We supply steering parts to a large maker of 1/10 scale model cars, and our prices are renegotiated every year.
Its next on-road chassis needs a low-profile digital steering servo, 20,000 a year.

1. Torque: 9 kg-cm (0.88 N m) at stall on 6 V, and 0.25 N m held continuously in air at 40 °C. The cars run on dry tracks.
2. Speed: 60 degrees in 0.13 s or less on 6 V, unloaded.
3. Side load: the steering link pulls on a 20 mm horn. The output must carry that pull at stall together with the torque. The linkage has its own spring saver for crashes.
4. Travel: pulses of 900 to 2100 microseconds command 60 degrees to each side. If control fails, the output must not pass 100 degrees either way, and must survive stalling there.
5. Free play at the horn: 1.5 degrees at most.
6. Supply: 4.8 to 6.0 V from the receiver, never above 3 A. Three-way JR-pattern plug, sockets at 2.54 mm, on a lead of at least 250 mm.
7. Mounting: the case drops into a gap 42 mm long and 21 mm wide. Four open 5 mm holes on 49 x 10 mm. The output axis lies on the centre line, 11 mm from the middle of that pattern.
8. Height: at most 20 mm below the mounting face and 15 mm above it, output included.
9. The lead leaves at the output end, where the chassis is open from 8 mm below the mounting face downwards.
10. Horn: standard 25-tooth spline, 5.9 mm across, with an M3 screw.
11. Mass: 55 g at most, with lead.
12. Service: club drivers must be able to replace worn moving parts with a screwdriver.
13. Price: 14 euros ex works in the first year, then 3% less each year.

**Design reasoning**

**What 3 A and 0.13 s leave for the motor**

At stall, 0.88 N m on a 20 mm horn is a side pull of 44 N. The price rules out a brushless motor with its three-phase driver, so I take a brushed can motor 15.5 mm across. Its 2.2 ohm and the board's 0.2 ohm draw 6 / 2.4 = 2.5 A stalled. It gives 6.7 mN m at stall and idles at 19,400 rpm.

With 65% assumed efficiency, the torque needs a ratio of about 200. The speed allows no more than about 240. I settle on 201:1.

**Fitting the motor under a low roof**

Laid flat, the motor is 15.5 mm high and needs a right-angle gear. Standing, its can and brush cap take 15.2 mm and spur gears will do, so it stands at the end away from the output. The board lies flat beside it, under the output. The gears start under the roof and step down to the output wheel.

**Five meshes on two pins**

Three meshes would need 5.9:1 each. With 11 teeth of module 0.3 that means a wheel 19.5 mm across, and the case is 17.6 mm wide inside.

Four meshes on two pins put the first and last gears on the same pin. That pin would have to reach both motor and output, which are 20.6 mm apart. Even with 9.8 mm of that taken by the output mesh, the first wheel would grow to over 18 mm, too wide for the case.

With five meshes, the motor reaches the outer pin and the output is driven from the inner one. The train crosses between them three times at 6.0 mm centres. The counts are 11:31, three times 11:29, and 10:39 at module 0.4 for the last mesh.

Each compound gear is a wheel pressed onto the turned-down teeth of its pinion, so teeth carry the torque. The two fast wheels and the motor pinion are brass. The other wheels and all four compound pinions are hardened 42CrMo4.

**The 1.49 mm pins are the tight spot**

Gear 4 pushes its pin sideways with about 170 N at stall: 113 N from the output mesh and 57 N from the mesh before. The roof takes 62 N of this, 5 mm above the gear, so bending is 62 x 5 / 0.325 mm³, about 950 MPa. Hardened 100Cr6 yields only above about 1,500 MPa, so it bears that once; soft steel would bend. As a simple beam 12.9 mm long, the pin bows by about 0.09 mm.

A 2 mm pin would be stiffer, but gear 2 runs on it too, and would keep under 0.4 mm of steel beneath the teeth of its pinion. It has 0.63 mm now. I keep the thin pin and accept the give at stall.

**Play at the horn**

The last mesh has 0.035 mm of backlash on a 7.8 mm radius, or 0.26 degrees. The mesh before adds 0.12 and the other three 0.09, 0.47 in all. Gear 4 runs with 0.03 mm on its pin, the others with 0.04.

Moulded seats scatter by about 0.1 mm. That much off a centre distance removes 0.07 mm of backlash, and the last mesh would jam. So the bearing and pin seats are milled after moulding: those in the top cover in one set-up with its rebate, those in the gear deck in one set-up with its rim. The rim fits the rebate with 0.02 mm of play, which lines up both ends of each axis.

**Carrying the link's pull**

The output turns in two equal ball bearings, 6 x 10 x 2.5 mm, 9.9 mm apart. One sits in the roof, the other inside the underside of the output gear, on a spigot of the deck. The tooth force is 120 N. The lower bearing takes 110 N of it plus 20 N from the horn, 130 N against a static rating of 215 N. The upper one takes about 75 N. A plain bush below would be cheaper, but would add play and friction where the load is highest.

The output gear needs teeth, spline, stop lug and a rectangular socket. Cutting these from bar takes several operations, so it is metal injection moulded. It is then tapped, hardened on the wheel, and ground on both bearing seats.

The lug meets a land on the deck at 90 degrees to each side. Stall there is 0.88 / 0.0062 = 142 N on 2.6 mm², or 54 MPa on the nylon. At one of the two stops, lug and tooth forces add up to about 240 N on the lower bearing, which is over its rating. That rating marks a dent of about a ten-thousandth of a ball's diameter, not breakage. 215 / 240 is 0.9. Handbooks ask for 0.5 under steady load where smooth running matters little, but for 1 to 1.5 under shocks, and a runaway servo hits the stop at full speed. So this bearing isn't settled: the force of the hit must be worked out and a stronger one fitted, with spigot and seat to match. It too must still turn freely after such hits.

**Getting 1.8 W out of the motor**

Holding a third of stall torque takes 0.9 A, and 0.9² x 2.2 is 1.8 W in the motor. An all-nylon case would be cheapest, but would insulate it. An all-aluminium one would need far more milling. So only a 9 mm band is aluminium, with a cradle round the motor and heat-sink compound in the 0.05 mm gap.

The band is a 6063 extrusion, so cradle, bay and screw channels come with the section. Milling finishes the end faces and cradle and cuts the lead's notch. Covers and deck are moulded in PA6-GF30.

**Reading the angle without adding play**

A bought potentiometer hangs under the deck on the output axis. A rigid joint to the output gear would load its shaft whenever the axes differ. An acetal coupler grips the shaft's flats and is tight lengthwise in the gear's socket. It can slide in two directions at right angles, so it turns without play.

**Board, wires and lead**

The board carries controller, regulator, H-bridge and a resettable fuse. After 2 s of stall the controller cuts back to 0.9 A. Before every reversal it shorts the motor until the potentiometer shows the output at rest; that current runs in the H-bridge, not in the supply. Foam on the floor, squeezed from 3.2 to 2.3 mm, presses the board against four legs of the deck.

The motor's two wires run along the floor. The potentiometer's three fold into a loop, so the board can be soldered beside the case. The 22 AWG lead is 280 mm long and leaves through a rubber grommet in a notch, whose top is 10.2 mm below the mounting face.

A grommet with a nose would stand out 4 mm, and 41 + 4 = 45 mm won't drop straight into a 42 mm gap. So this one ends 0.6 mm inside the case, and while the servo goes in, the lead folds down into an equally deep groove in the bottom cover. Only 1.1 mm of rubber then grips the lead, so it is cemented in as well.

**Building it and opening it**

The deck, with bushes and potentiometer, goes onto the aluminium band. The motor slides up from below and is held by two screws. Pins, output gear and gears 4 to 1 follow from above, greased. Wheel 3 overlaps the motor pinion by 0.3 mm in plan, so it must be lowered with their teeth in step.

The top cover closes the train; board, grommet and bottom cover go in from below. Four 2 x 18 mm screws clamp everything and reach 6.1 mm into the cover's posts. The cover's skirt stops 0.1 mm short of the aluminium, so the clamping force goes through the deck. Taking out these four screws frees the gears.

Motor and potentiometer are soldered to the board, and plugs would cost room and money in every servo. So their spare is one wired set: motor with its pinion on, potentiometer at mid-travel, board, grommet and lead. The old set comes out from below. The board swings down on its wires, which bares the potentiometer's two screws. The motor's two lie under the gears, in a thread locker weak enough for a screwdriver. The 4.1 mm pinion passes the motor's 5.0 mm seat, and the potentiometer, 16.6 mm over its ears, passes the 17.6 mm bay. New motor screws and heat-sink compound come with the set.

**Check against the brief**

- Stall torque: 6.7 mN m x 201 x 0.65 = 0.88 N m. The efficiency is assumed, so to be tested; if it is lower, the ratio must rise towards 240.
- Continuous torque: 0.29 N m intended. To be tested at 40 °C; the band offers only about 11 cm² of outer surface. At some 10 W/m² K in still air, 1.8 W would heat that alone by about 160 K. So the share of covers and chassis must be worked out, and the band made taller if it falls short.
- Speed: 0.11 s, allowing 5% off the idle speed; to be tested.
- Side load: bearings within rating. The inner pin, at about 950 MPa, and the teeth of pinion 3, at 340 MPa or more, are to be tested, once their fatigue life under reversing load is worked out.
- Travel: stops at 90 degrees, met. Surviving a stall there is to be tested, with the lug arriving at full speed: the lower bearing sees about 240 N against 215 N, and the land 54 MPa, both before any impact. If the controller fails, only the fuse ends the stall's 2.5² x 2.2 = 14 W in the motor. It holds 1.5 A and may not trip below 3 A, so it must give way to one that trips under 2 A, the stall current at 4.8 V. The pulse range is to be tested too.
- Free play: 0.47 degrees from the teeth, about 1.0 estimated with the pins; to be tested.
- Current: 2.5 A at stall, met. At 4.8 V the 3.3 V regulator has 1.5 V to spare, met. A sudden reversal would draw up to about 12 / 2.4 = 5 A, so the controller always brakes first; to be tested. Plug and 280 mm lead: met; the pull that the cemented lead bears is to be tested.
- Mounting: 41.1 x 20 mm in the gap, with the holes and output axis as asked; met once seated. On the way in, the case with the folded lead takes 41 - 0.6 + 1.3 = 41.7 mm of the 42; getting it down past the edge of the gap is to be tested.
- Height: 17.4 mm below the mounting face and 13.4 mm above; met. Lead exit (10.2 mm down, open from 8) and horn fit (25 teeth, 5.9 mm, M3): met.
- Mass: 48 g estimated, to be weighed.
- Service: met. The pins and every gear but the motor pinion are replaced by themselves. Motor, motor pinion and potentiometer are replaced as the wired set, so one worn part costs the driver all of it. The ball bearings are replaced with the cover and output gear that they are pressed into. Threads formed in nylon wear with each opening. Each wheel is replaced together with its pinion.
- Price: not costed, nor is the 3% less each year; both need quotes for 20,000 a year. The brushed motor, the short extruded band and the moulded output gear serve it.

There are no seals, so the servo is for dry tracks only. There is no clutch either, so it relies on the linkage's spring saver.

Open points:
- Lower bearing, motor heat and fuse: hold up release until settled as above.
- Braking before a reversal: holds up release until the supply current is measured below 3 A.

design.py (build123d, millimetres) builds the pieces and their assembly, and ends with product, the parts list, where each made piece names the folder of its shop programs. Its other words: bodies: what moves as one, the first standing still; joins: how the copies of a body hold; joints: a tree, each at 0 in the pose drawn; stops: copies that meet at the end of a range; couples: gears, screws, belts and cables; cables: drawn only; order: each copy with the way it comes from, and how far; show: about six seconds of the product at work; yearly: how many are made in a year; spec: the ratings, loads, sizes and flows of such a product; drives: what moves each axis; tools: tool points with their payload. Part 1 of 2:

FILE: design.py
"""Low-profile digital servo, 9 kg-cm at 6 V: five spur meshes between a brushed motor and a 25-tooth spline."""

import math
from collections import namedtuple

from build123d import *


# Case
LENGTH, WIDTH, HEIGHT, CORNER_R = 41, 20, 26.4, 1.2
BASE_H, BAND_H = 2.6, 9  # bottom cover, aluminium middle case
SEAM = BASE_H + BAND_H
WALL, DRAFT, INSIDE_R = 1.2, 0.5, 0.4
SCREW_X, SCREW_Y = 18.4, 7.9
SCREW_D, SCREW_L, SCREW_HEAD_D, SCREW_HEAD_H = 2, 18, 3.3, 0.9
SCREW_HOLE, SCREW_PILOT, PILOT_TOP = 2.2, 1.7, 23.4
CORNERS = [(sx * SCREW_X, sy * SCREW_Y) for sx in (-1, 1) for sy in (-1, 1)]

# Top cover
ROOF, ROOF_END, ROOF_FLAT, ROOF_BLEND, ROOF_EDGE_R = 26.2, 24.35, 8.8, 40, 0.6
PAD_X, PAD_L, PAD_W, PAD_R = -11.45, 12.4, 16.6, 0.9  # raised frame of the label
PAD_BLEND, COLLAR_BLEND, SOFT_R = 0.4, 1, 0.15  # blends into the roof; edges of pad, ears, ribs and bosses
RECESS_L, RECESS_W, RECESS_DEPTH = 9.8, 14.2, 0.4
LABEL_L, LABEL_W, LABEL_R, LABEL_T = 9.3, 13.6, 1.1, 0.2
BOSS_D, BOSS_TOP = 3.1, 27.3
COLLAR_D, COLLAR_TOP, COLLAR_STEP, COLLAR_STEP_D, COLLAR_FOOT_D, COLLAR_HOLE = 10.3, 27.6, 27.2, 11.3, 14.4, 6.4
EAR_SPAN, EAR_W, EAR_Z, EAR_T, EAR_R, EAR_ROOT_R = 54.3, 18.4, 17.4, 2.2, 0.7, 0.5
MOUNT_X, MOUNT_Y, MOUNT_D, MOUNT_SLOT = 24.5, 5, 5, 3.6  # standard servo mounting, four holes on 49 x 10
RIB_END, RIB_W, RIB_H = 24.8, 1.7, 0.8
# The deck's rim is the pilot of the cover: rim and rebate are each milled in one set-up with their seats
SKIRT, REBATE_R, REBATE_LEAD, REGISTER_PLAY, POST_R = 0.8, 1.6, 0.2, 0.02, 2
REBATE_L, REBATE_W = LENGTH - 2 * SKIRT, WIDTH - 2 * SKIRT
NIP = 0.1  # the skirt stops short of the aluminium, so that the screws clamp the deck under posts and ledge
RIM = SEAM + NIP
CEILING = ROOF - WALL
THRUST_D, SEAT_TOP, AXLE_ROOM = 4, 26.5, 0.3  # pads and blind seats of the axles, room over their ends

# Middle case
CRADLE_D, CRADLE_OUTER_D = 15.6, 17.9  # heat-sink compound fills the gap to the motor
BAY_START, BAY_END, CHANNEL_Y, HORN_Y, VOID_R = -4.2, 16.3, 7.1, 5, 0.3

# Bottom cover
RELIEF, RELIEF_H, RELIEF_R, BASE_EDGE_R = 4.3, 0.9, 1.5, 0.2
FLOOR, LEDGE_W, LEDGE_X, LEDGE_L, LEDGE_TOP = 1, 1, 6, 19, 3
FOAM_X, FOAM_L, FOAM_W, FOAM_R, FOAM_T = 8.5, 11, 4.6, 1, 3.2  # drawn free; the board squeezes it by 28%

# A moulding scatters by 0.1, more than these teeth bear, so the seats in cover and deck are milled
# Gear train: module, teeth of pinion and wheel, profile shift of the pinion, backlash (taken off the wheel)
Mesh = namedtuple("Mesh", "module pinion wheel shift backlash")
MESHES = [Mesh(0.3, 11, 31, 0.4, 0.08), *[Mesh(0.3, 11, 29, 0.4, backlash) for backlash in (0.06, 0.04, 0.035)], Mesh(0.4, 10, 39, 0.4, 0.035)]
PRESSURE_ANGLE = 20
CENTRES = [m.module * (m.pinion + m.wheel) / 2 for m in MESHES]
RATIO = math.prod(m.wheel / m.pinion for m in MESHES)
# Compound gears 1 to 4: pinion's foot above the base, its free length, wheel's width, stub teeth across, bore
Stage = namedtuple("Stage", "z free width stub bore")
STAGES = {1: Stage(22.2, 1.6, 0.8, 3.5, 1.53), 2: Stage(20.6, 1.9, 1, 3.5, 1.53), 3: Stage(18.4, 2.5, 1.3, 3.5, 1.53), 4: Stage(14, 4.6, 2, 4.2, 1.52)}
TIMING = [0, 0, 0, 9, 0]  # teeth by which each gear is set on, so that wheel 3 slides past the motor pinion
PRESS, STUB_PRESS = 0.02, 0.012  # of a bush in the deck, and of a wheel on its pinion
END_PLAY = 0.12  # of each stack of gears and of the output
# The axles stand snug in their seats, and the gears run on them; bores, thrust faces and teeth are greased
AXLE_SEAT_D, AXLE_D, AXLE_CHAMFER = 1.5, 1.49, 0.15


def step(start, distance, angle):
    return start[0] + distance * math.cos(math.radians(angle)), start[1] + distance * math.sin(math.radians(angle))


# The axes: the two axles stand under the bosses of the roof
OUTPUT = (11, 0)
INNER = step(OUTPUT, CENTRES[4], 165)
OUTER = step(INNER, CENTRES[1], 171)
MOTOR = (OUTER[0] - math.sqrt(CENTRES[0] ** 2 - OUTER[1] ** 2), 0)
AXES = [MOTOR, OUTER, INNER, OUTER, INNER, OUTPUT]

# Output gear, from the underside of its wheel
SPLINE_TEETH, SPLINE_D, SPLINE_ROOT_D, SPLINE_L, SPLINE_CHAMFER = 25, 5.9, 5.3, 4, 0.35  # standard 25T servo spline
OUTPUT_Z, OUTPUT_H, OUTPUT_WHEEL_W, SHAFT_D = 14.4, 16.4, 3.8, 7
HORN_THREAD, HORN_THREAD_L, HORN_DRILL, HORN_DRILL_L, HORN_SINK = 3, 5.5, 2.5, 7.5, 3.4  # M3 for the horn's screw
OUTPUT_HUB_D, OUTPUT_HUB_H, UNDERCUT_D, UNDERCUT_H, CORE_D, CORE_L = 8.6, 6.2, 8.8, 0.3, 2.3, 10.2
SOCKET_L, SOCKET_W, SOCKET_R, SOCKET_TOP = 5.6, 3.4, 0.3, 5.2  # for the coupler
LUG_INNER, LUG_OUTER, LUG_ARC, LUG_OUT = 5.35, 7.05, 24, 1.8  # stop lug under the wheel
COMMANDED, TRAVEL = 60, 90  # to each side: by the receiver's pulse, and to the stops

# Ball bearings: bore, where the rings meet, outside, width, height above the base
Bearing = namedtuple("Bearing", "bore race outside width z")
# Two MR106, static rating 215 N: at stall, with 44 N on the horn, the lower one bears 130 N and the upper one 75
UPPER = Bearing(6, 8, 10, 2.5, 24.1)
LOWER = UPPER._replace(z=14.2)
# The inner rings slide on and the outer rings are pressed in; each bearing is shut in between two shoulders
JOURNAL_D, UPPER_SEAT_D = UPPER.bore - 0.01, UPPER.outside - 0.05
SPIGOT_D, LOWER_SEAT_D = LOWER.bore - 0.01, LOWER.outside - 0.01

# Motor, from its front face
MOTOR_Z, MOTOR_D, MOTOR_CAN, MOTOR_CAP_D, MOTOR_CAP = 16.8, 15.5, 14, 11, 1.2
MOTOR_NOSE_D, MOTOR_NOSE, MOTOR_SHAFT_D, MOTOR_KNURL_D, MOTOR_SHAFT = 5, 0.9, 1.5, 1.52, 7.8
MOTOR_SCREW_D, MOTOR_SCREW_L, MOTOR_SCREW_Y, MOTOR_TAP_L = 1.6, 3, 5, 2.6
VOLTS, MOTOR_OHMS, MOTOR_RPM, MOTOR_STALL, EFFICIENCY = 6, 2.2, 19400, 0.0067, 0.65  # stall in N m, at the 2.5 A that the board's 0.2 ohm leave
MOTOR_LUG_X, MOTOR_LUG_Y, MOTOR_LUG_Z, MOTOR_PINION_L = 6.4, 2.4, -14.9, 1.8

# Gear deck
DECK_T, TOWER_T, TOWER_WALL, TOWER_BORE, FIT = 1.2, 1, 0.8, 15.7, 0.1
DECK_TOP, TOWER_TOP, TOWER_R = SEAM + DECK_T, MOTOR_Z + TOWER_T, TOWER_BORE / 2 + TOWER_WALL + 0.07
BUSH_D, BUSH_FLANGE_D, BUSH_FLANGE, SHORT_BUSH, LONG_BUSH = 3.2, 4, 0.3, 1.2, 2.2
BUSH_SEAT_D, NOSE_SEAT_D, SEAT_D, SEAT_FLOOR = BUSH_D - PRESS, MOTOR_NOSE_D + 0.02, 4.8, 0.8
OUTER_SEAT, INNER_SEAT = STAGES[3].z - BUSH_FLANGE, STAGES[4].z - BUSH_FLANGE
OUTER_FOOT, INNER_FOOT = MOTOR_Z, INNER_SEAT - LONG_BUSH - 0.2  # the outer axle stands on the face of the motor
HUB_TOP, SHOULDER_D, SPIGOT_TOP = LOWER.z - 0.4, 7, LOWER.z + LOWER.width - 0.1
LAND_INNER, LAND_TOP, STOP_ANGLE = LUG_INNER - 0.2, OUTPUT_Z - 0.25, TRAVEL + LUG_ARC / 2
GROOVE_OUTER, GROOVE_DEPTH = LUG_OUTER + 0.25, 0.4
PLINTH_T, PLINTH_START, PLINTH_NOSE_W = 0.7, 4.2, 13.2
LEG_XS, LEG_L, LEG_T, RAIL_H = (-0.5, 14.6), 2, 0.9, 2.2
SMALL_HOLE, SMALL_PILOT, POT_POST_D = 1.8, 1.3, 3.3

# Potentiometer, from the face that lies against the deck
POT_Z, POT_W, POT_H, POT_EAR_Y, POT_EAR_T, POT_EAR_W = SEAM - PLINTH_T, 10, 4.4, 6.7, 0.8, 3.2
POT_NOSE_D, POT_NOSE, POT_SHAFT_D, POT_SHAFT, POT_BLADE, POT_BLADE_L = 4, 2.5, 3, 8.5, 1.6, 3
POT_LUG_L, POT_LUG_PITCH, POT_LUG_T, POT_SCREW_L = 1.2, 2, 0.3, 5
POT_SEAT_D = POT_NOSE_D + 0.02  # the bore of the bearing's spigot centres the nose

# Coupler: its sides spring onto the blade and its ends are tight in the socket, so it turns without play.
# It can slide along the blade and across the socket, which takes up what the two axes are apart
COUPLER_W, COUPLER_H, COUPLER_R, COUPLER_SLOT_L, BLADE_GRIP, END_GRIP = 3.1, 2.4, 0.4, 4, 0.08, 0.06

# Board, lead and grommet
BOARD_Z, BOARD_T, BOARD_START, BOARD_END, BOARD_GAP, BOARD_R = 3.3, 1, -2.4, 18, 0.2, 0.6
BOARD_TOP = BOARD_Z + BOARD_T
LEAD_PADS = [(15.9, y) for y in (-2.2, 0, 2.2)]  # signal, supply, ground
POT_PADS = [(x, -5.6) for x in (0.2, 1.6, 3)]  # ground, wiper, 3.3 V
MOTOR_PADS = [(5, -4.6), (5, 4.6)]  # on the underside
LOOP_Y, LOOP_Z, LOOP_R = 5.2, 7.4, 2  # the potentiometer's wires, about 25 long, fold into a loop beside the cradle
LEAD_D, LEAD_Z, MOTOR_WIRE_D, POT_WIRE_D = 1.3, 4.9, 1, 0.6
NOTCH_W, NOTCH_H = 6, 2 * (LEAD_Z - BASE_H)
GROMMET_W, GROMMET_H, GROMMET_FLANGE, GROMMET_MOUTH_R = 7.6, 6, 1, 0.5
# The lead folds into a groove to pass the edge of the chassis; once seated, it runs straight out
LEAD_GROOVE, LEAD_GROOVE_W, LEAD_OUT = 0.6, 4.6, 4
WAIST_OVER, GRIP_W, GRIP_H = 0.4, 3 * LEAD_D - 0.2, LEAD_D - 0.2  # drawn free; notch and lead squeeze the rubber by 15 to 22%
PLUG_L, PLUG_W, PLUG_T, PLUG_PITCH = 14, 7.9, 2.7, 2.54  # JR servo plug
# The lead's middle wire outside the case: x, y, z and the twist of the ribbon
LEAD_PATH = [(31.2, 2, 5.5, 26), (37.6, 1.1, 5.2, 38), (42, 0.6, 4.4, 38), (45.4, -1.2, 3.5, 34), (47.7, -4.1, 2.6, 30), (49.2, -7.3, 1.8, 26), (52.6, -15.5, 0.7, 0)]
COIL_AT, COIL_R, COIL_FROM, COIL_TO, PLUG_REACH = (68, -19.5), 12, 210, 1230, 14  # the rest of its 280 mm lies coiled

MIN = (Align.CENTER, Align.CENTER, Align.MIN)
MAX = (Align.CENTER, Align.CENTER, Align.MAX)


def level(z):
    return Plane.XY.offset(z)


def flank(module, teeth, shift, backlash=0, tip=None):
    """One involute flank from root to tip, as radii and half angles of the tooth in degrees."""
    alpha = math.radians(PRESSURE_ANGLE)
    pitch = module * teeth / 2
    base, root = pitch * math.cos(alpha), pitch + module * (shift - 1.25)
    tip = tip or pitch + module * (shift + 1)
    half = (module * (math.pi / 2 + 2 * shift * math.tan(alpha)) - backlash) / (2 * pitch) + math.tan(alpha) - alpha
    start = max(base, root)
    radii = [start + (tip - start) * (k / 4) ** 1.5 for k in range(5)]
    points = [(r, math.degrees(half - math.tan(a := math.acos(base / r)) + a)) for r in radii]
    return [(root, points[0][1])] + points if root < base - 0.02 else [(root, points[0][1])] + points[1:]


def gear_outline(module, teeth, shift, backlash=0):
    """A spur gear with its first tooth on +x."""
    side, pitch = flank(module, teeth, shift, backlash), 360 / teeth
    root, tip = side[0][0], side[-1][0]
    with BuildSketch() as outline:
        with BuildLine():
            for turn in (k * pitch for k in range(teeth)):
                rise, fall = ([step((0, 0), r, turn + way * a) for r, a in side] for way in (-1, 1))
                for points in (rise, fall):
                    if len(points) > 5:
                        Line(*points[:2])
                    Spline(*points[-5:])
                ThreePointArc(rise[-1], step((0, 0), tip, turn), fall[-1])
                ThreePointArc(fall[0], step((0, 0), root, turn + pitch / 2), step((0, 0), root, turn + pitch - side[0][1]))
        make_face()
    return outline.sketch


def stub_points(number):
    """The toothed hole of a wheel, which presses onto the turned-down teeth of its pinion; the teeth carry the torque."""
    mesh = MESHES[number]
    side = flank(mesh.module, mesh.pinion, mesh.shift, tip=(STAGES[number].stub - STUB_PRESS) / 2)
    side[0] = (side[0][0] + 0.08, side[0][1])  # clear of the fillets at the root
    crown = [(side[-1][0], side[-1][1] * k / 2) for k in (-1, 0, 1)]  # round, as the stub is turned
    tooth = [(r, -a) for r, a in side] + crown + side[::-1]
    return [step((0, 0), r, k * 360 / mesh.pinion + a) for k in range(mesh.pinion) for r, a in tooth]


def spline_points(less=0):
    pitch = 360 / SPLINE_TEETH
    tooth = [(SPLINE_ROOT_D, -0.42), (SPLINE_D, -0.1), (SPLINE_D, 0.1), (SPLINE_ROOT_D, 0.42)]
    return [step((0, 0), d / 2 - less, (k + part) * pitch) for k in range(SPLINE_TEETH) for d, part in tooth]


def roof_section(drop):
    """The side view of the roof, lowered by drop: flat in the middle, falling to both ends."""
    end = LENGTH / 2 + 1
    low = ROOF - (ROOF - ROOF_END) * (end - ROOF_FLAT) / (LENGTH / 2 - ROOF_FLAT) - drop
    with BuildSketch(Plane.XZ) as section:
        Polygon((-end, SEAM), (end, SEAM), (end, low), (ROOF_FLAT, ROOF - drop), (-ROOF_FLAT, ROOF - drop), (-end, low), align=None)
        fillet(section.vertices().group_by(Axis.Y)[-1], ROOF_BLEND)
    return section.sketch


def corner_squares(radius):
    """Four rounded squares that fill the corners of the case up to radius from the screws."""
    with BuildSketch() as squares:
        with Locations(*[(x + math.copysign(3, x), y + math.copysign(3, y)) for x, y in CORNERS]):
            RectangleRounded(2 * radius + 6, 2 * radius + 6, radius)
    return squares.sketch


def sector(inner, outer, middle, arc):
    """Part of a ring about the origin, arc degrees long."""
    with BuildSketch() as part:
        with BuildLine():
            inside, outside = (CenterArc((0, 0), radius, middle - arc / 2, arc) for radius in (inner, outer))
            Line(inside @ 0, outside @ 0)
            Line(inside @ 1, outside @ 1)
        make_face()
    return part.sketch


def wall_corners(hollow):
    """The upright edges of a hollow, where the screw posts meet the walls."""
    upright = hollow.edges().filter_by(lambda e: e.bounding_box().size.Z > 1)
    return upright.filter_by(lambda e: abs(e.center().X) > LENGTH / 2 - WALL - 0.2 or abs(e.center().Y) > WIDTH / 2 - WALL - 0.2)


def rim(body, eaves):
    """The edges between a roof and its walls."""
    high = body.edges().filter_by(lambda e: e.bounding_box().min.Z > eaves - 1)
    return high.filter_by(lambda e: abs(e.center().Y) > 1 or abs(e.center().X) > SCREW_X)


def gear_room():
    """What is hollow in the top cover."""
    with BuildPart() as room:
        with BuildSketch(level(SEAM)):
            Rectangle(LENGTH - 2 * WALL, WIDTH - 2 * WALL)
            add(corner_squares(POST_R), mode=Mode.SUBTRACT)
        extrude(amount=HEIGHT - SEAM, taper=DRAFT)
        fillet(wall_corners(room), INSIDE_R + 0.2)
        extrude(roof_section(WALL), WIDTH, both=True, mode=Mode.INTERSECT)
        fillet(rim(room, ROOF_END - WALL), INSIDE_R)
        with BuildSketch(level(CEILING - 2)):  # headroom for the motor pinion, under the label
            with Locations((PAD_X, 0)):
                RectangleRounded(RECESS_L, RECESS_W, 0.5)
        extrude(amount=2, taper=DRAFT)
        with BuildSketch(level(SEAM)):  # rebate that locates the deck and holds it down
            RectangleRounded(REBATE_L, REBATE_W, REBATE_R)
        extrude(amount=DECK_T)
        with BuildSketch(level(RIM)):  # its lead-in
            RectangleRounded(REBATE_L + 2 * REBATE_LEAD, REBATE_W + 2 * REBATE_LEAD, REBATE_R + REBATE_LEAD)
        extrude(amount=3 * REBATE_LEAD, taper=30)
        with Locations((*MOTOR, SEAM)):  # the walls are eased round the motor's tower
            Cone(TOWER_R + 0.25, TOWER_R + 0.2, TOWER_TOP + 0.3 - SEAM, align=MIN)
        with Locations((*OUTPUT, UPPER.z)):  # housing of the upper bearing
            Cylinder(UPPER.outside / 2 + 1, 3, align=MIN, mode=Mode.SUBTRACT)
        with Locations((*OUTER, stage_top(1) + END_PLAY)):  # thrust pad over gear 1
            Cylinder(THRUST_D / 2, 1, align=MIN, mode=Mode.SUBTRACT)
        with BuildSketch(level(stage_top(2) + END_PLAY)):  # thrust pad over gear 2, cut back to pass wheel 1
            with Locations(INNER):
                Circle(THRUST_D / 2)
            with Locations(OUTER):
                Circle(CENTRES[1] - 0.4, mode=Mode.SUBTRACT)
        extrude(amount=2, mode=Mode.SUBTRACT)
    return room.part


def stage_top(number):
    stage = STAGES[number]
    return stage.z + stage.free + stage.width


def make_top_cover():
    ear_top, lean = EAR_Z + EAR_T, math.tan(math.radians(DRAFT))
    with BuildPart() as ear:
        with BuildSketch(level(EAR_Z)) as plan:
            with Locations((LENGTH / 2 - 1, 0)):
                Rectangle((EAR_SPAN - LENGTH) / 2 + 1, EAR_W, align=(Align.MIN, Align.CENTER))
            fillet(plan.vertices().group_by(Axis.X)[-1], EAR_R)
        extrude(amount=EAR_T, taper=DRAFT)
        with Locations((MOUNT_X, MOUNT_Y, EAR_Z), (MOUNT_X, -MOUNT_Y, EAR_Z)):  # holes, open toward the tip
            Cone(MOUNT_D / 2, MOUNT_D / 2 + EAR_T * lean, EAR_T, align=MIN, mode=Mode.SUBTRACT)
            Box(MOUNT_D, MOUNT_SLOT, EAR_T, align=(Align.MIN, Align.CENTER, Align.MIN), mode=Mode.SUBTRACT)
        tips = ear.edges().filter_by(lambda e: e.center().X > EAR_SPAN / 2 - 0.1 and e.bounding_box().size.Z > EAR_T / 2)
        fillet(tips.filter_by(lambda e: abs(e.center().Y) < MOUNT_Y + MOUNT_SLOT / 2 + 0.1), 0.3)
        throats = ear.edges().filter_by(lambda e: MOUNT_X < e.center().X < MOUNT_X + MOUNT_D / 2 - 0.5 and e.bounding_box().size.Z > EAR_T / 2)
        fillet(throats, 0.6)
        fillet(ear.edges().group_by(Axis.Z)[-1].filter_by(lambda e: e.center().X > LENGTH / 2), SOFT_R)
        with BuildSketch(level(ear_top)):  # rib between the holes
            SlotCenterToCenter(2 * RIB_END - RIB_W, RIB_W)
            with Locations((LENGTH / 2 - 1, 0)):
                Rectangle(LENGTH, WIDTH, align=(Align.MIN, Align.CENTER), mode=Mode.INTERSECT)
        extrude(amount=RIB_H, taper=2)
        fillet(ear.edges().group_by(Axis.Z)[-1].filter_by(lambda e: e.center().X > LENGTH / 2), SOFT_R)
        root = LENGTH / 2 - (ear_top - RIM) * lean
        with BuildSketch(Plane.XZ):  # blend at the root
            with BuildLine():
                toe, heel = (root + EAR_ROOT_R, ear_top), (root - 0.01, ear_top + EAR_ROOT_R)
                Polyline(toe, (root - 0.5, ear_top), (root - 0.5, heel[1]), heel)
                RadiusArc(toe, heel, EAR_ROOT_R + 0.02)
            make_face()
        extrude(amount=EAR_W / 2 - 0.2, both=True)
        with BuildSketch(Plane.XZ):  # the wall under the ear has its draft toward the core
            Polygon((LENGTH / 2 - 0.5, RIM), (LENGTH / 2, RIM), (LENGTH / 2 + (EAR_Z - RIM) * lean, EAR_Z), (LENGTH / 2 - 0.5, EAR_Z), align=None)
        extrude(amount=WIDTH / 2 - CORNER_R, both=True)
    with BuildPart() as boss:
        Cone(BOSS_D / 2 + 0.03, BOSS_D / 2, BOSS_TOP - CEILING - 0.5, align=MAX)
        fillet(boss.edges().group_by(Axis.Z)[-1], SOFT_R)
    with BuildPart() as cover:
        with BuildSketch(level(RIM)):
            RectangleRounded(LENGTH, WIDTH, CORNER_R)
        extrude(amount=HEIGHT - RIM, taper=DRAFT)
        extrude(roof_section(0), WIDTH, both=True, mode=Mode.INTERSECT)
        fillet(rim(cover, ROOF_END), ROOF_EDGE_R)
        with BuildSketch(level(ROOF_END)):  # label pad, blended into the roof and then cut to height
            with Locations((PAD_X, 0)):
                RectangleRounded(PAD_L + 0.4, PAD_W + 0.4, PAD_R + 0.2)
        extrude(amount=COLLAR_TOP - ROOF_END, taper=6)
        fillet(cover.edges(Select.NEW), PAD_BLEND)
        split(bisect_by=level(HEIGHT), keep=Keep.BOTTOM)
        fillet(cover.edges().group_by(Axis.Z)[-1], SOFT_R)
        with BuildSketch(Plane.XZ.moved(Location(OUTPUT))):  # stepped collar, flaring into the roof
            with BuildLine():
                foot, shoulder = (COLLAR_FOOT_D / 2, ROOF_END), (COLLAR_STEP_D / 2 + 0.15, COLLAR_STEP - 0.5)
                crown, tread = COLLAR_D / 2, (COLLAR_STEP_D / 2 - 0.35, COLLAR_STEP)
                Polyline(foot, (0, ROOF_END), (0, COLLAR_TOP), (crown - 0.1, COLLAR_TOP), (crown, COLLAR_TOP - 0.1), (crown + 0.02, COLLAR_STEP), tread)
                RadiusArc(tread, shoulder, 0.55)
                RadiusArc(shoulder, foot, -4)
            make_face()
        revolve(axis=Axis((*OUTPUT, 0), (0, 0, 1)))
        fillet(cover.edges(Select.NEW), COLLAR_BLEND)
        with BuildSketch(level(HEIGHT - RECESS_DEPTH)):
            with Locations((PAD_X, 0)):
                RectangleRounded(RECESS_L, RECESS_W, 0.4)
        extrude(amount=RECESS_DEPTH, mode=Mode.SUBTRACT)
        with Locations((*INNER, BOSS_TOP), (*OUTER, BOSS_TOP)):  # bosses over the axles
            add(boss.part)
        add(ear.part)
        add(ear.part.rotate(Axis.Z, 180))
        add(gear_room(), mode=Mode.SUBTRACT)
        with BuildSketch(Plane.XZ.moved(Location(OUTPUT))):  # bearing pocket, relief over the inner ring, spline hole
            seat, top = UPPER_SEAT_D / 2, UPPER.z + UPPER.width
            Polygon((0, UPPER.z - 1), (seat + 0.35, UPPER.z - 1), (seat + 0.3, UPPER.z), (seat, UPPER.z + 0.3), (seat, top),
                    (UPPER.race / 2 + 0.3, top), (UPPER.race / 2 + 0.2, top + 0.2),
                    (COLLAR_HOLE / 2, top + 0.2), (COLLAR_HOLE / 2, COLLAR_TOP), (0, COLLAR_TOP), align=None)
        revolve(axis=Axis((*OUTPUT, 0), (0, 0, 1)), mode=Mode.SUBTRACT)
        with Locations((*INNER, SEAT_TOP), (*OUTER, SEAT_TOP)):
            Cylinder(AXLE_SEAT_D / 2, 3, align=MAX, mode=Mode.SUBTRACT)
        with Locations((*INNER, stage_top(2) + END_PLAY), (*OUTER, stage_top(1) + END_PLAY)):  # lead-ins
            Cone(AXLE_SEAT_D / 2 + 0.15, AXLE_SEAT_D / 2, 0.3, align=MIN, mode=Mode.SUBTRACT)
        with Locations(*[(x, y, DECK_TOP) for x, y in CORNERS]):  # pilots of the case screws
            Cone(SCREW_PILOT / 2 + 0.03, SCREW_PILOT / 2 - 0.15, PILOT_TOP - DECK_TOP, align=MIN, mode=Mode.SUBTRACT)
            Cone(SCREW_HOLE / 2, SCREW_PILOT / 2, 0.4, align=MIN, mode=Mode.SUBTRACT)
    return cover.part


def case_profile(cradle=CRADLE_D):
    """The extruded section: motor cradle, electronics bay and four open screw channels."""
    inside = LENGTH / 2 - WALL
    with BuildSketch() as voids:
        with Locations((BAY_START, 0)):
            Rectangle(BAY_END - BAY_START, WIDTH - 2 * WALL, align=(Align.MIN, Align.CENTER))
        with Locations(MOTOR):
            Circle(CRADLE_OUTER_D / 2, mode=Mode.SUBTRACT)
            Circle(cradle / 2)
        with Locations((-inside, 0)):
            Rectangle(inside + MOTOR[0], 2 * HORN_Y, align=(Align.MIN, Align.CENTER))
            Rectangle(inside - BAY_END - 0.5, 2 * CHANNEL_Y, align=(Align.MIN, Align.CENTER))
        with Locations((inside, 0)):
            Rectangle(inside, 2 * CHANNEL_Y, align=(Align.MAX, Align.CENTER))
        with Locations(*CORNERS):
            Circle(SCREW_HOLE / 2)
        fillet([v for v in voids.vertices() if HORN_Y - 0.1 < abs(v.Y) and abs(v.X) < SCREW_X - SCREW_HOLE / 2 - 0.2], VOID_R)
    with BuildSketch() as profile:
        RectangleRounded(LENGTH, WIDTH, CORNER_R)
        add(voids.sketch, mode=Mode.SUBTRACT)
    return profile.sketch


def make_middle_case():
    with BuildPart() as case:
        extrude(case_profile(), BAND_H)
        with Locations((LENGTH / 2, 0, 0)):  # notch for the grommet
            Box(3 * WALL, NOTCH_W, NOTCH_H, align=MIN, mode=Mode.SUBTRACT)
    return case.part


def make_bottom_cover():
    ledge_y = WIDTH / 2 - WALL - FIT
    with BuildPart() as tray:
        with BuildSketch(level(BASE_H)):
            Rectangle(LENGTH - 2 * WALL, WIDTH - 2 * WALL)
            with GridLocations(LENGTH, WIDTH, 2, 2):
                RectangleRounded(2 * (RELIEF + FLOOR), 2 * (RELIEF + FLOOR), RELIEF_R + FLOOR, mode=Mode.SUBTRACT)
        extrude(amount=FLOOR - BASE_H, taper=1)
        fillet(wall_corners(tray), INSIDE_R + 0.2)
        fillet(tray.edges().group_by(Axis.Z)[0], INSIDE_R)
    with BuildPart() as cover:
        with BuildSketch(level(BASE_H)):
            RectangleRounded(LENGTH, WIDTH, CORNER_R)
        extrude(amount=-BASE_H, taper=1)
        with BuildSketch():  # reliefs for the screw heads
            with GridLocations(LENGTH, WIDTH, 2, 2):
                RectangleRounded(2 * RELIEF, 2 * RELIEF, RELIEF_R)
        extrude(amount=RELIEF_H, taper=1, mode=Mode.SUBTRACT)
        fillet(cover.edges().group_by(Axis.Z)[0], BASE_EDGE_R)
        add(tray.part, mode=Mode.SUBTRACT)
        with BuildSketch(level(FLOOR)):  # ledges: they enter the middle case, and catch the board in a knock
            with Locations((LEDGE_X, 0)):
                Rectangle(LEDGE_L, 2 * ledge_y + 1)
                Rectangle(LEDGE_L, 2 * (ledge_y - LEDGE_W), mode=Mode.SUBTRACT)
        extrude(amount=BASE_H - FLOOR)
        with BuildSketch(level(BASE_H)):
            with Locations((LEDGE_X, ledge_y - LEDGE_W / 2), (LEDGE_X, LEDGE_W / 2 - ledge_y)):
                Rectangle(LEDGE_L, LEDGE_W)
            with Locations((WALL + FIT + LEDGE_W / 2 - LENGTH / 2, 0)):
                Rectangle(LEDGE_W, 2 * HORN_Y - 2)
        extrude(amount=LEDGE_TOP - BASE_H, taper=10)
        with Locations((WALL + FIT + LEDGE_W - LENGTH / 2, 0, FLOOR)):
            Box(LEDGE_W + 0.5, 2 * HORN_Y - 2, BASE_H - FLOOR, align=(Align.MAX, Align.CENTER, Align.MIN))
        with Locations(*CORNERS):
            Cylinder(SCREW_HOLE / 2, BASE_H, align=MIN, mode=Mode.SUBTRACT)
        with BuildSketch():  # groove for the folded lead
            with Locations((LENGTH / 2, 0)):
                Rectangle(2 * LEAD_GROOVE, LEAD_GROOVE_W)
        extrude(amount=BASE_H, taper=1, mode=Mode.SUBTRACT)
    return cover.part


def deck_outline(stock=0):
    """The rim fits the cover's rebate; the corners reach under its posts, up to the screws."""
    with BuildSketch() as outline:
        Rectangle(REBATE_L - REGISTER_PLAY + 2 * stock, REBATE_W - REGISTER_PLAY + 2 * stock)
        add(corner_squares(SCREW_HOLE / 2), mode=Mode.SUBTRACT)
    return outline.sketch


def make_gear_deck():
    """Carries motor, potentiometer, axles and the lower bearing"""
    inside_x, inside_y, groove_floor = LENGTH / 2 - WALL - FIT, WIDTH / 2 - WALL - FIT, DECK_TOP - GROOVE_DEPTH
    with BuildPart() as deck:
        with BuildSketch(level(SEAM)):
            add(deck_outline())
        extrude(amount=DECK_T)
        with BuildSketch(level(SEAM)):  # plinth: it stiffens the plate under the output
            with Locations((PLINTH_START, 0)):
                RectangleRounded(BAY_END - 2 * FIT - PLINTH_START, 2 * (inside_y - FIT), INSIDE_R, align=(Align.MIN, Align.CENTER))
                RectangleRounded(inside_x - FIT - PLINTH_START, PLINTH_NOSE_W, INSIDE_R, align=(Align.MIN, Align.CENTER))
        extrude(amount=-PLINTH_T)
        with BuildSketch(level(DECK_TOP)):  # tower over the motor
            with Locations(MOTOR):
                Circle(TOWER_R)
        extrude(amount=TOWER_TOP - DECK_TOP, taper=DRAFT)
        with BuildSketch(level(DECK_TOP)):  # land, whose ends stop the lug
            with Locations(OUTPUT):
                add(sector(LAND_INNER, LUG_OUTER, 180, 360 - 2 * STOP_ANGLE))
        extrude(amount=LAND_TOP - DECK_TOP)
        with BuildSketch(level(groove_floor)):  # the lug's groove
            with Locations(OUTPUT):
                add(sector(LAND_INNER, GROOVE_OUTER, 0, 2 * STOP_ANGLE))
        extrude(amount=GROOVE_DEPTH, mode=Mode.SUBTRACT)
        with Locations((*INNER, DECK_TOP)):  # seats of the bushes
            Cylinder(SEAT_D / 2 + 0.6, INNER_SEAT - DECK_TOP, align=MIN)
        with Locations((*INNER, INNER_FOOT - SEAT_FLOOR)):
            Cylinder(SEAT_D / 2, LONG_BUSH, align=MIN)
        with Locations((*OUTER, TOWER_TOP)):
            Cylinder(SEAT_D / 2 - 0.1, OUTER_SEAT - TOWER_TOP, align=MIN)
        with Locations((*OUTPUT, groove_floor)):  # hub, shoulder and spigot of the lower bearing
            Cylinder(LAND_INNER, HUB_TOP - groove_floor, align=MIN)
            Cylinder(SHOULDER_D / 2, LOWER.z - groove_floor, align=MIN)
            Cylinder(SPIGOT_D / 2, SPIGOT_TOP - groove_floor, align=MIN)
        chamfer(deck.edges().filter_by_position(Axis.Z, SPIGOT_TOP - 0.01, SPIGOT_TOP + 0.01), 0.3)
        with BuildSketch(level(POT_Z)):  # posts for the potentiometer
            with Locations((OUTPUT[0], POT_EAR_Y), (OUTPUT[0], -POT_EAR_Y)):
                Circle(POT_POST_D / 2)
        extrude(amount=POT_EAR_T - POT_H, taper=DRAFT)
        with BuildSketch(level(SEAM)):  # legs: they plug into the middle case, and the foam presses the board against them
            with Locations(*[(x, side * (inside_y - LEG_T / 2 - 0.05)) for x in LEG_XS for side in (-1, 1)]):
                Rectangle(LEG_L, LEG_T + 0.1)
        extrude(amount=BOARD_TOP - SEAM, taper=DRAFT)
        with BuildSketch(level(SEAM)):  # rails between the legs: they stiffen the plate, and are its grip on the mill
            with Locations(*[(sum(LEG_XS) / 2, side * (inside_y - LEG_T / 2 - 0.05)) for side in (-1, 1)]):
                Rectangle(LEG_XS[1] - LEG_XS[0], LEG_T + 0.1)
        extrude(amount=-RAIL_H, taper=DRAFT)
        with Locations((*MOTOR, SEAM)):
            Cone(TOWER_BORE / 2 + 0.05, TOWER_BORE / 2, MOTOR_Z - SEAM, align=MIN, mode=Mode.SUBTRACT)
            Cylinder(NOSE_SEAT_D / 2, TOWER_TOP - SEAM, align=MIN, mode=Mode.SUBTRACT)
            with Locations((0, MOTOR_SCREW_Y), (0, -MOTOR_SCREW_Y)):
                Cylinder(SMALL_HOLE / 2, TOWER_TOP - SEAM, align=MIN, mode=Mode.SUBTRACT)
        for axle, seat, foot in ((OUTER, OUTER_SEAT, OUTER_FOOT), (INNER, INNER_SEAT, INNER_FOOT)):
            with Locations((*axle, foot)):
                Cylinder(BUSH_SEAT_D / 2, seat - foot, align=MIN, mode=Mode.SUBTRACT)
        with Locations((*OUTPUT, POT_Z)):
            Cylinder(POT_SEAT_D / 2, SPIGOT_TOP - POT_Z, align=MIN, mode=Mode.SUBTRACT)
            Cone(POT_SEAT_D / 2 + 0.3, POT_SEAT_D / 2, 0.3, align=MIN, mode=Mode.SUBTRACT)
            with Locations((0, POT_EAR_Y, POT_EAR_T - POT_H), (0, -POT_EAR_Y, POT_EAR_T - POT_H)):
                Cone(SMALL_PILOT / 2 + 0.04, SMALL_PILOT / 2 - 0.04, POT_SCREW_L - POT_EAR_T + 0.5, align=MIN, mode=Mode.SUBTRACT)
    return deck.part


def coupler_socket():
    """The hollow over the lower bearing, with its lead-in"""
    mouth = LOWER.z + LOWER.width + UNDERCUT_H - OUTPUT_Z
    with BuildPart() as socket:
        with BuildSketch(level(mouth)):
            RectangleRounded(SOCKET_L, SOCKET_W, SOCKET_R)
        extrude(amount=SOCKET_TOP - mouth)
        with BuildSketch(level(mouth)):
            RectangleRounded(SOCKET_L + 0.3, SOCKET_W + 0.3, SOCKET_R + 0.15)
        extrude(amount=0.4, taper=30)
    return socket.part


def make_output_gear():
    mesh, shoulder, neck = MESHES[4], UPPER.z - END_PLAY - OUTPUT_Z, OUTPUT_H - SPLINE_L
    recess = LOWER.z + LOWER.width - OUTPUT_Z
    with BuildPart() as spline:
        with BuildSketch(level(neck)):
            Polygon(*spline_points(), align=None)
        extrude(amount=SPLINE_L)
        with Locations((0, 0, OUTPUT_H)):
            Cone(SPLINE_D / 2 - SPLINE_CHAMFER + SPLINE_L, SPLINE_D / 2 - SPLINE_CHAMFER, SPLINE_L, align=MAX, mode=Mode.INTERSECT)
    with BuildPart() as gear:
        extrude(gear_outline(mesh.module, mesh.wheel, -mesh.shift, mesh.backlash), OUTPUT_WHEEL_W)
        extrude(sector(LUG_INNER, LUG_OUTER, 0, LUG_ARC), LUG_OUT, dir=(0, 0, -1))  # stop lug
        for diameter, height in ((OUTPUT_HUB_D, OUTPUT_HUB_H), (SHAFT_D, shoulder)):
            Cone(diameter / 2 + height * math.tan(math.radians(DRAFT)), diameter / 2, height, align=MIN)
        Cylinder(JOURNAL_D / 2, neck, align=MIN)
        add(spline.part)
        Cylinder(LOWER_SEAT_D / 2, recess, align=MIN, mode=Mode.SUBTRACT)  # seat of the lower bearing
        Cone(LOWER_SEAT_D / 2 + 0.2, LOWER_SEAT_D / 2, 0.2, align=MIN, mode=Mode.SUBTRACT)
        Cylinder(UNDERCUT_D / 2, recess + UNDERCUT_H, align=MIN, mode=Mode.SUBTRACT)
        add(coupler_socket(), mode=Mode.SUBTRACT)
        with Locations((0, 0, OUTPUT_H)):
            Cylinder(HORN_THREAD / 2, HORN_THREAD_L, align=MAX, mode=Mode.SUBTRACT)
            Cylinder(HORN_DRILL / 2, HORN_DRILL_L, align=MAX, mode=Mode.SUBTRACT)
            with Locations((0, 0, -HORN_DRILL_L)):
                Cone(0, HORN_DRILL / 2, 0.3 * HORN_DRILL, align=MAX, mode=Mode.SUBTRACT)
            Cone(0, HORN_SINK / 2, HORN_SINK / 2, align=MAX, mode=Mode.SUBTRACT)
            Cone(CORE_D / 2 - 0.1, CORE_D / 2, CORE_L, align=MAX, mode=Mode.SUBTRACT)  # cored, to keep the walls even
    return gear.part


def make_coupler():
    """An acetal frame between the output gear and the potentiometer's blade"""
    with BuildPart() as coupler:
        with BuildSketch():
            RectangleRounded(SOCKET_L + END_GRIP, COUPLER_W, COUPLER_R)
            RectangleRounded(COUPLER_SLOT_L, POT_BLADE - BLADE_GRIP, COUPLER_R, mode=Mode.SUBTRACT)
        extrude(amount=COUPLER_H)
        bottom, top = (coupler.faces().sort_by(Axis.Z)[k] for k in (0, -1))
        chamfer(bottom.inner_wires()[0].edges() + top.outer_wire().edges(), 0.25)  # lead-ins
    return coupler.part


def compound_pinion(number):
    """Its teeth are turned down at the top, where the wheel is pressed on"""
    mesh, stage = MESHES[number], STAGES[number]
    with BuildPart() as pinion:
        extrude(gear_outline(mesh.module, mesh.pinion, mesh.shift), stage.free + stage.width)
        with BuildSketch(level(stage.free)):
            Circle(stage.stub)
            Circle(stage.stub / 2, mode=Mode.SUBTRACT)
        extrude(amount=stage.width, mode=Mode.SUBTRACT)
        Hole(stage.bore / 2)
    return pinion.part


def compound_wheel(number):
    mesh = MESHES[number - 1]
    with BuildPart() as wheel:
        with BuildSketch():
            add(gear_outline(mesh.module, mesh.wheel, -mesh.shift, mesh.backlash))
            Polygon(*stub_points(number), align=None, mode=Mode.SUBTRACT)
        extrude(amount=STAGES[number].width)
    return wheel.part


def make_first_pinion():
    return compound_pinion(1)


def make_second_pinion():
    return compound_pinion(2)


def make_third_pinion():
    return compound_pinion(3)


def make_fourth_pinion():
    return compound_pinion(4)


def make_first_wheel():
    return compound_wheel(1)


def make_second_wheel():
    return compound_wheel(2)


def make_third_wheel():
    return compound_wheel(3)


def make_fourth_wheel():
    return compound_wheel(4)


def make_motor_pinion():
    mesh = MESHES[0]
    with BuildPart() as pinion:
        extrude(gear_outline(mesh.module, mesh.pinion, mesh.shift), MOTOR_PINION_L)
        Hole(MOTOR_SHAFT_D / 2)
    return pinion.part


def pin(diameter, length):
    with BuildPart() as rod:
        Cylinder(diameter / 2, length, align=MIN)
        chamfer(rod.edges().filter_by(GeomType.CIRCLE), AXLE_CHAMFER)
    return rod.part


def make_outer_axle():
    return pin(AXLE_D, SEAT_TOP - AXLE_ROOM - OUTER_FOOT)


def make_inner_axle():
    return pin(AXLE_D, SEAT_TOP - AXLE_ROOM - INNER_FOOT)


def bush(length):
    """The shank is knurled into the deck; the flange, above z = 0, is the thrust face of the lowest gear"""
    with BuildPart() as sleeve:
        Cylinder(BUSH_D / 2, length, align=MAX)
        chamfer(sleeve.edges().group_by(Axis.Z)[0], 0.15)
        Cylinder(BUSH_FLANGE_D / 2, BUSH_FLANGE, align=MIN)
        Hole(AXLE_SEAT_D / 2)
    return sleeve.part


def make_short_bush():
    return bush(SHORT_BUSH)


def make_long_bush():
    return bush(LONG_BUSH)


def ring(inside, outside, width):
    """One ring of a bought bearing, with half of the balls' room"""
    with BuildPart() as part:
        Cylinder(outside / 2, width, align=MIN)
        Hole(inside / 2)
    return part.part


def make_upper_bearing_inner():
    return ring(UPPER.bore, UPPER.race, UPPER.width)


def make_upper_bearing_outer():
    return ring(UPPER.race, UPPER.outside, UPPER.width)


def make_lower_bearing_inner():
    return ring(LOWER.bore, LOWER.race, LOWER.width)


def make_lower_bearing_outer():
    return ring(LOWER.race, LOWER.outside, LOWER.width)


def make_motor():
    """The outside of the bought motor"""
    with BuildPart() as motor:
        Cylinder(MOTOR_D / 2, MOTOR_CAN, align=MAX)
        fillet(motor.edges().group_by(Axis.Z)[-1], 0.6)
        Cylinder(MOTOR_NOSE_D / 2, MOTOR_NOSE, align=MIN)
        chamfer(motor.edges().group_by(Axis.Z)[-1], 0.3)
        Cylinder(MOTOR_CAP_D / 2, MOTOR_CAN + MOTOR_CAP, align=MAX)  # brush cap
        with Locations((MOTOR_LUG_X, MOTOR_LUG_Y, MOTOR_LUG_Z), (MOTOR_LUG_X, -MOTOR_LUG_Y, MOTOR_LUG_Z)):  # solder lugs
            Box(2.5, 1.2, 0.3, align=(Align.MAX, Align.CENTER, Align.CENTER))
        Cylinder(MOTOR_SHAFT_D / 2 + 0.02, 2 * (MOTOR_CAN - 1), mode=Mode.SUBTRACT)
        with Locations((0, MOTOR_SCREW_Y), (0, -MOTOR_SCREW_Y)):
            Cylinder(MOTOR_SCREW_D / 2, MOTOR_TAP_L, align=MAX, mode=Mode.SUBTRACT)
    return motor.part


def make_motor_rotor():
    with BuildPart() as shaft:
        with Locations((0, 0, MOTOR_SHAFT)):
            Cylinder(MOTOR_SHAFT_D / 2, MOTOR_SHAFT + MOTOR_CAN - 1.05, align=MAX)
            Cylinder(MOTOR_KNURL_D / 2, MOTOR_PINION_L, align=MAX)  # knurled for the pinion
        chamfer(shaft.edges().group_by(Axis.Z)[-1], 0.15)
    return shaft.part


def make_potentiometer():
    """The outside of the bought potentiometer"""
    with BuildPart() as body:
        with BuildSketch():
            RectangleRounded(POT_W, POT_W, 1.5)
        extrude(amount=-POT_H)
        with BuildSketch(level(-POT_H)):  # ears
            SlotCenterToCenter(2 * POT_EAR_Y, POT_EAR_W, rotation=90)
            with Locations((0, POT_EAR_Y), (0, -POT_EAR_Y)):
                Circle(SMALL_HOLE / 2, mode=Mode.SUBTRACT)
        extrude(amount=POT_EAR_T)
        Cylinder(POT_NOSE_D / 2, POT_NOSE, align=MIN)
        chamfer(body.edges().group_by(Axis.Z)[-1], 0.2)
        with Locations((-POT_W / 2, 0, POT_EAR_T - POT_H)):  # three solder lugs
            with GridLocations(0, POT_LUG_PITCH, 1, 3):
                Box(POT_LUG_L, 0.9, POT_LUG_T, align=(Align.MAX, Align.CENTER, Align.CENTER))
        Cylinder(POT_SHAFT_D / 2 + 0.02, 2 * (POT_H - 1), mode=Mode.SUBTRACT)
    return body.part


def make_potentiometer_shaft():
    with BuildPart() as shaft:
        with Locations((0, 0, POT_SHAFT)):
            Cylinder(POT_SHAFT_D / 2, POT_SHAFT + POT_H - 1.05, align=MAX)
            with GridLocations(0, POT_BLADE + POT_SHAFT_D, 1, 2):  # two flats
                Box(POT_SHAFT_D, POT_SHAFT_D, POT_BLADE_L, align=MAX, mode=Mode.SUBTRACT)
        chamfer(shaft.edges().group_by(Axis.Z)[-1], 0.3)
    return shaft.part


def board_outline():
    with BuildSketch() as outline:
        with Locations((BOARD_START, 0)):
            Rectangle(BAY_END - BOARD_GAP - BOARD_START, WIDTH - 2 * (WALL + BOARD_GAP), align=(Align.MIN, Align.CENTER))
            Rectangle(BOARD_END - BOARD_START, 2 * (CHANNEL_Y - BOARD_GAP), align=(Align.MIN, Align.CENTER))
        with Locations(MOTOR):
            Circle(CRADLE_OUTER_D / 2 + BOARD_GAP, mode=Mode.SUBTRACT)
        fillet(outline.vertices().filter_by(lambda v: abs(v.Y) > 1), BOARD_R)
    return outline.sketch


def make_board():
    with BuildPart() as board:
        extrude(board_outline(), BOARD_T)
    return board.part


def make_grommet():
    """Along x from the outer face of the case, inside which it ends; the lead is cemented in"""
    with BuildPart() as grommet:
        with BuildSketch(Plane.YZ.offset(-LEAD_GROOVE)):  # waist
            Rectangle(NOTCH_W + WAIST_OVER, NOTCH_H + WAIST_OVER)
        extrude(amount=LEAD_GROOVE - WALL)
        with BuildSketch(Plane.YZ.offset(-WALL - GROMMET_FLANGE)):  # flange behind the wall
            RectangleRounded(GROMMET_W, GROMMET_H, 0.8)
        extrude(amount=GROMMET_FLANGE)
        with BuildSketch(Plane.YZ):  # slot that grips the lead
            SlotOverall(GRIP_W, GRIP_H)
        extrude(amount=3 * WALL, both=True, mode=Mode.SUBTRACT)
        fillet(grommet.faces().sort_by(Axis.X)[-1].inner_wires()[0].edges(), GROMMET_MOUTH_R)  # the lead folds over it
    return grommet.part


def sheet(length, width, radius, thickness):
    with BuildPart() as part:
        with BuildSketch():
            RectangleRounded(length, width, radius)
        extrude(amount=thickness)
    return part.part


def make_label():
    return sheet(LABEL_L, LABEL_W, LABEL_R, LABEL_T)


def make_foam_pad():
    return sheet(FOAM_L, FOAM_W, FOAM_R, FOAM_T)


def make_plug():
    """The wires enter at x = 0; two bevels key it in the receiver"""
    with BuildPart() as plug:
        Box(PLUG_L, PLUG_W, PLUG_T, align=(Align.MIN, Align.CENTER, Align.MIN))
        chamfer(plug.edges().filter_by(Axis.X).group_by(Axis.Z)[0], 0.7)
        with Locations((PLUG_L, 0, PLUG_T / 2)):
            with GridLocations(0, PLUG_PITCH, 1, 3):  # sockets
                Box(PLUG_L, 0.9, 0.9, mode=Mode.SUBTRACT)
        with Locations((PLUG_L - 5, 0, PLUG_T)):
            with GridLocations(0, PLUG_PITCH, 1, 3):  # windows of the contacts' latches
                Box(4, 1.5, 0.8, mode=Mode.SUBTRACT)
    return plug.part


def screw(diameter, length, head_d, head_h):
    with BuildPart() as part:
        Cylinder(head_d / 2, head_h, align=MIN)
        fillet(part.edges().group_by(Axis.Z)[-1], 0.45 * head_h)
        Cylinder(diameter / 2, length, align=MAX)
        chamfer(part.edges().group_by(Axis.Z)[0], 0.15 * diameter)
        with Locations((0, 0, head_h)):  # cross recess
            Box(0.55 * head_d, 0.4, 0.65 * head_h, align=MAX, mode=Mode.SUBTRACT)
            Box(0.4, 0.55 * head_d, 0.65 * head_h, align=MAX, mode=Mode.SUBTRACT)
    return part.part


def make_case_screw():
    return screw(SCREW_D, SCREW_L, SCREW_HEAD_D, SCREW_HEAD_H)


def make_motor_screw():
    return screw(MOTOR_SCREW_D, MOTOR_SCREW_L, 3.2, 1.3)


def make_potentiometer_screw():
    return screw(MOTOR_SCREW_D, POT_SCREW_L, 3, 1.3)


def gear_turns():
    """How far the rotor, gears 1 to 4 and the output stand turned, so that each tooth lies in a gap."""
    turns = [0]
    for k in range(4, -1, -1):
        mesh, (px, py), (wx, wy) = MESHES[k], AXES[k], AXES[k + 1]
        toward = math.degrees(math.atan2(py - wy, px - wx))
        pitch = 360 / mesh.pinion
        turns.insert(0, (toward + 180 + (180 - (turns[0] - toward) * mesh.wheel) / mesh.pinion) % pitch + TIMING[k] * pitch)
    return turns


def plug_place():
    return Location((*step(step(COIL_AT, COIL_R, COIL_TO), PLUG_REACH, COIL_TO + 90), 0), COIL_TO + 90)


def lead_points(side):
    """Places and directions along one wire of the lead, from its pad to its socket: -1 signal, 0 supply, 1 ground."""
    coil = [(*step(COIL_AT, COIL_R, a), LEAD_D * (0.55 + 1.1 * (a - COIL_FROM) / 360), 0) for a in range(COIL_FROM, COIL_TO + 1, 60)]
    socket, along = plug_place() * Location((0, side * PLUG_PITCH, PLUG_T / 2)), (*step((0, 0), 1, COIL_TO + 90), 0)
    clear = LENGTH / 2 + LEAD_OUT
    middle = [(clear, 0, LEAD_Z, 0), *LEAD_PATH, *coil, (*plug_place().position, 0)]
    pad_x, pad_y = LEAD_PADS[side + 1]
    inside = [(pad_x - 0.8, pad_y, BOARD_TOP + LEAD_D / 2), (LENGTH / 2 - WALL, side * LEAD_D, LEAD_Z), (clear, side * LEAD_D, LEAD_Z)]
    points = [(at, (1, 0, 0)) for at in inside]
    for before, (*here, twist), after in zip(middle, middle[1:], middle[2:]):
        way = ((Vector(after[:3]) - Vector(here)).normalized() + (Vector(here) - Vector(before[:3])).normalized()).normalized()
        left = Vector(0, 0, 1).cross(way).normalized()
        across = left * math.cos(math.radians(twist)) - way.cross(left) * math.sin(math.radians(twist))
        points.append((tuple(Vector(here) + across * side * LEAD_D), tuple(way)))
    return [*points, (tuple(socket.position), along)]


def pot_wire_points(number):
    """From its lug toward the cradle, across the bay, round the loop and back over the board to its pad."""
    (x, pad_y), lug_y = POT_PADS[number], (number - 1) * POT_LUG_PITCH
    lug_x, lug_z, low = OUTPUT[0] - POT_W / 2 - POT_LUG_L, POT_Z - POT_H + POT_EAR_T, LOOP_Z - LOOP_R
    return [((lug_x, lug_y, lug_z), (-1, 0, 0)), ((x, lug_y + LOOP_R, lug_z + (2 + number) * LOOP_R / 6), (0, 1, 0.5)),
            ((x, LOOP_Y, LOOP_Z + LOOP_R), (0, 1, 0)), ((x, LOOP_Y + LOOP_R, LOOP_Z), (0, 0, -1)), ((x, LOOP_Y, low), (0, -1, 0)),
            ((x, pad_y + 3.5, low), (0, -1, 0)), ((x, pad_y, BOARD_TOP + POT_WIRE_D / 2), (0, -1, -0.3))]


def motor_wire_points(number):
    """From its lug along the floor, under the board's parts, and up to its pad."""
    (x, y), side, z = MOTOR_PADS[number], 2 * number - 1, MOTOR_Z + MOTOR_LUG_Z
    return [((MOTOR[0] + MOTOR_LUG_X, side * MOTOR_LUG_Y, z), (1, 0, 0)), ((x - 3.5, y, FLOOR + 0.6 * MOTOR_WIRE_D), (1, 0, 0)),
            ((x + 0.5, y, BOARD_Z - MOTOR_WIRE_D / 2), (1, 0, 0.3))]

def pinion_place(number):
    return Location((*AXES[number], STAGES[number].z), gear_turns()[number])


def wheel_place(number):
    return pinion_place(number) * Location((0, 0, STAGES[number].free))


if __name__ == "__main__":
    case_screw, motor_screw, pot_screw = make_case_screw(), make_motor_screw(), make_potentiometer_screw()
    assembly = Compound(children=[
        Location((0, 0, BASE_H)) * make_middle_case(),  # Middle case-1
        Location((0, 0, 0)) * make_top_cover(),  # Top cover-1
        Location((0, 0, 0)) * make_bottom_cover(),  # Bottom cover-1
        Location((0, 0, 0)) * make_gear_deck(),  # Gear deck-1
        Location((PAD_X, 0, HEIGHT - RECESS_DEPTH)) * make_label(),  # Label-1
        *[Location((x, y, RELIEF_H), (180, 0, 0)) * case_screw for x, y in CORNERS],  # Case screw
        Location((*MOTOR, MOTOR_Z)) * make_motor(),  # Motor-1
        Location((*MOTOR, MOTOR_Z)) * make_motor_rotor(),  # Motor rotor-1
        Location((*MOTOR, MOTOR_Z + MOTOR_SHAFT - MOTOR_PINION_L), gear_turns()[0]) * make_motor_pinion(),  # Motor pinion-1
        *[Location((MOTOR[0], side * MOTOR_SCREW_Y, TOWER_TOP)) * motor_screw for side in (-1, 1)],  # Motor screw
        Location((*OUTER, OUTER_SEAT)) * make_short_bush(),  # Short bush-1
        Location((*INNER, INNER_SEAT)) * make_long_bush(),  # Long bush-1
        Location((*OUTER, OUTER_FOOT)) * make_outer_axle(),  # Outer axle-1
        Location((*INNER, INNER_FOOT)) * make_inner_axle(),  # Inner axle-1
        pinion_place(1) * make_first_pinion(),  # First pinion-1
        wheel_place(1) * make_first_wheel(),  # First wheel-1
        pinion_place(2) * make_second_pinion(),  # Second pinion-1
        wheel_place(2) * make_second_wheel(),  # Second wheel-1
        pinion_place(3) * make_third_pinion(),  # Third pinion-1
        wheel_place(3) * make_third_wheel(),  # Third wheel-1
        pinion_place(4) * make_fourth_pinion(),  # Fourth pinion-1
        wheel_place(4) * make_fourth_wheel(),  # Fourth wheel-1
        Location((*OUTPUT, OUTPUT_Z)) * make_output_gear(),  # Output gear-1
        Location((*OUTPUT, OUTPUT_Z + SOCKET_TOP - COUPLER_H)) * make_coupler(),  # Coupler-1
        Location((*OUTPUT, UPPER.z)) * make_upper_bearing_inner(),  # Upper bearing inner-1
        Location((*OUTPUT, UPPER.z)) * make_upper_bearing_outer(),  # Upper bearing outer-1
        Location((*OUTPUT, LOWER.z)) * make_lower_bearing_inner(),  # Lower bearing inner-1
        Location((*OUTPUT, LOWER.z)) * make_lower_bearing_outer(),  # Lower bearing outer-1
        Location((*OUTPUT, POT_Z)) * make_potentiometer(),  # Potentiometer-1
        Location((*OUTPUT, POT_Z)) * make_potentiometer_shaft(),  # Potentiometer shaft-1
        *[Location((OUTPUT[0], side * POT_EAR_Y, POT_Z - POT_H), (180, 0, 0)) * pot_screw for side in (-1, 1)],  # Potentiometer screw
        Location((0, 0, BOARD_Z)) * make_board(),  # Board-1
        Location((FOAM_X, 0, FLOOR)) * make_foam_pad(),  # Foam pad-1
        Location((LENGTH / 2, 0, LEAD_Z)) * make_grommet(),  # Grommet-1
        plug_place() * make_plug(),  # Plug-1
    ])


def made(name, material, finish, **more):
    return {name: {"folder": name.lower().replace(" ", "_"), "material": material, "finish": finish, **more}}


def thread(male, d, pitch, start, end):
    return {"male": male, "d": d, "pitch": pitch, "from": start, "to": end}


def wire(d, colour, *points):
    return {"d": d, "finish": f"{colour} plastic", "through": [["case", at, way] for at, way in points]}


def put(*copies, way=(0, 0, 1), travel=30):
    return {"put": list(copies), "from": way, "travel": travel}


BLACK, BELOW = "#2e2e31 plastic", (0, 0, -1)
NYLON, ACETAL, GEAR_STEEL, AXLE_STEEL, BRASS = "PA6-GF30", "acetal (POM)", "alloy steel 42CrMo4", "bearing steel 100Cr6", "brass C360"
FREE_RUN = 0.95  # what the greased train leaves of the motor's idle speed
STALL, SPEED = MOTOR_STALL * RATIO * EFFICIENCY, 6 * FREE_RUN * MOTOR_RPM / RATIO  # at the spline: 0.88 N m, and 60 degrees in 0.11 s
MOTOR_NAME = f"brushed DC motor 15.5 x 15, knurled shaft {MOTOR_SHAFT_D}, {VOLTS} V, {MOTOR_OHMS} ohm, {MOTOR_RPM} rpm, stall {1000 * MOTOR_STALL:.1f} mN m at 2.5 A"
POT_NAME = "servo potentiometer 10 mm, 5k linear over 220 degrees, flatted shaft 3"
BEARING_NAME = "ball bearing MR106, 6 x 10 x 2.5"
ORDINALS = {1: "First", 2: "Second", 3: "Third", 4: "Fourth"}
MOVERS = ["rotor", "gear 1", "gear 2", "gear 3", "gear 4", "output"]
PINIONS = ["Motor pinion-1", *(f"{word} pinion-1" for word in ORDINALS.values())]
WHEELS = [*(f"{word} wheel-1" for word in ORDINALS.values()), "Output gear-1"]

product = {
    "name": "Low-profile digital servo, 9 kg-cm",
    "yearly": 20000,
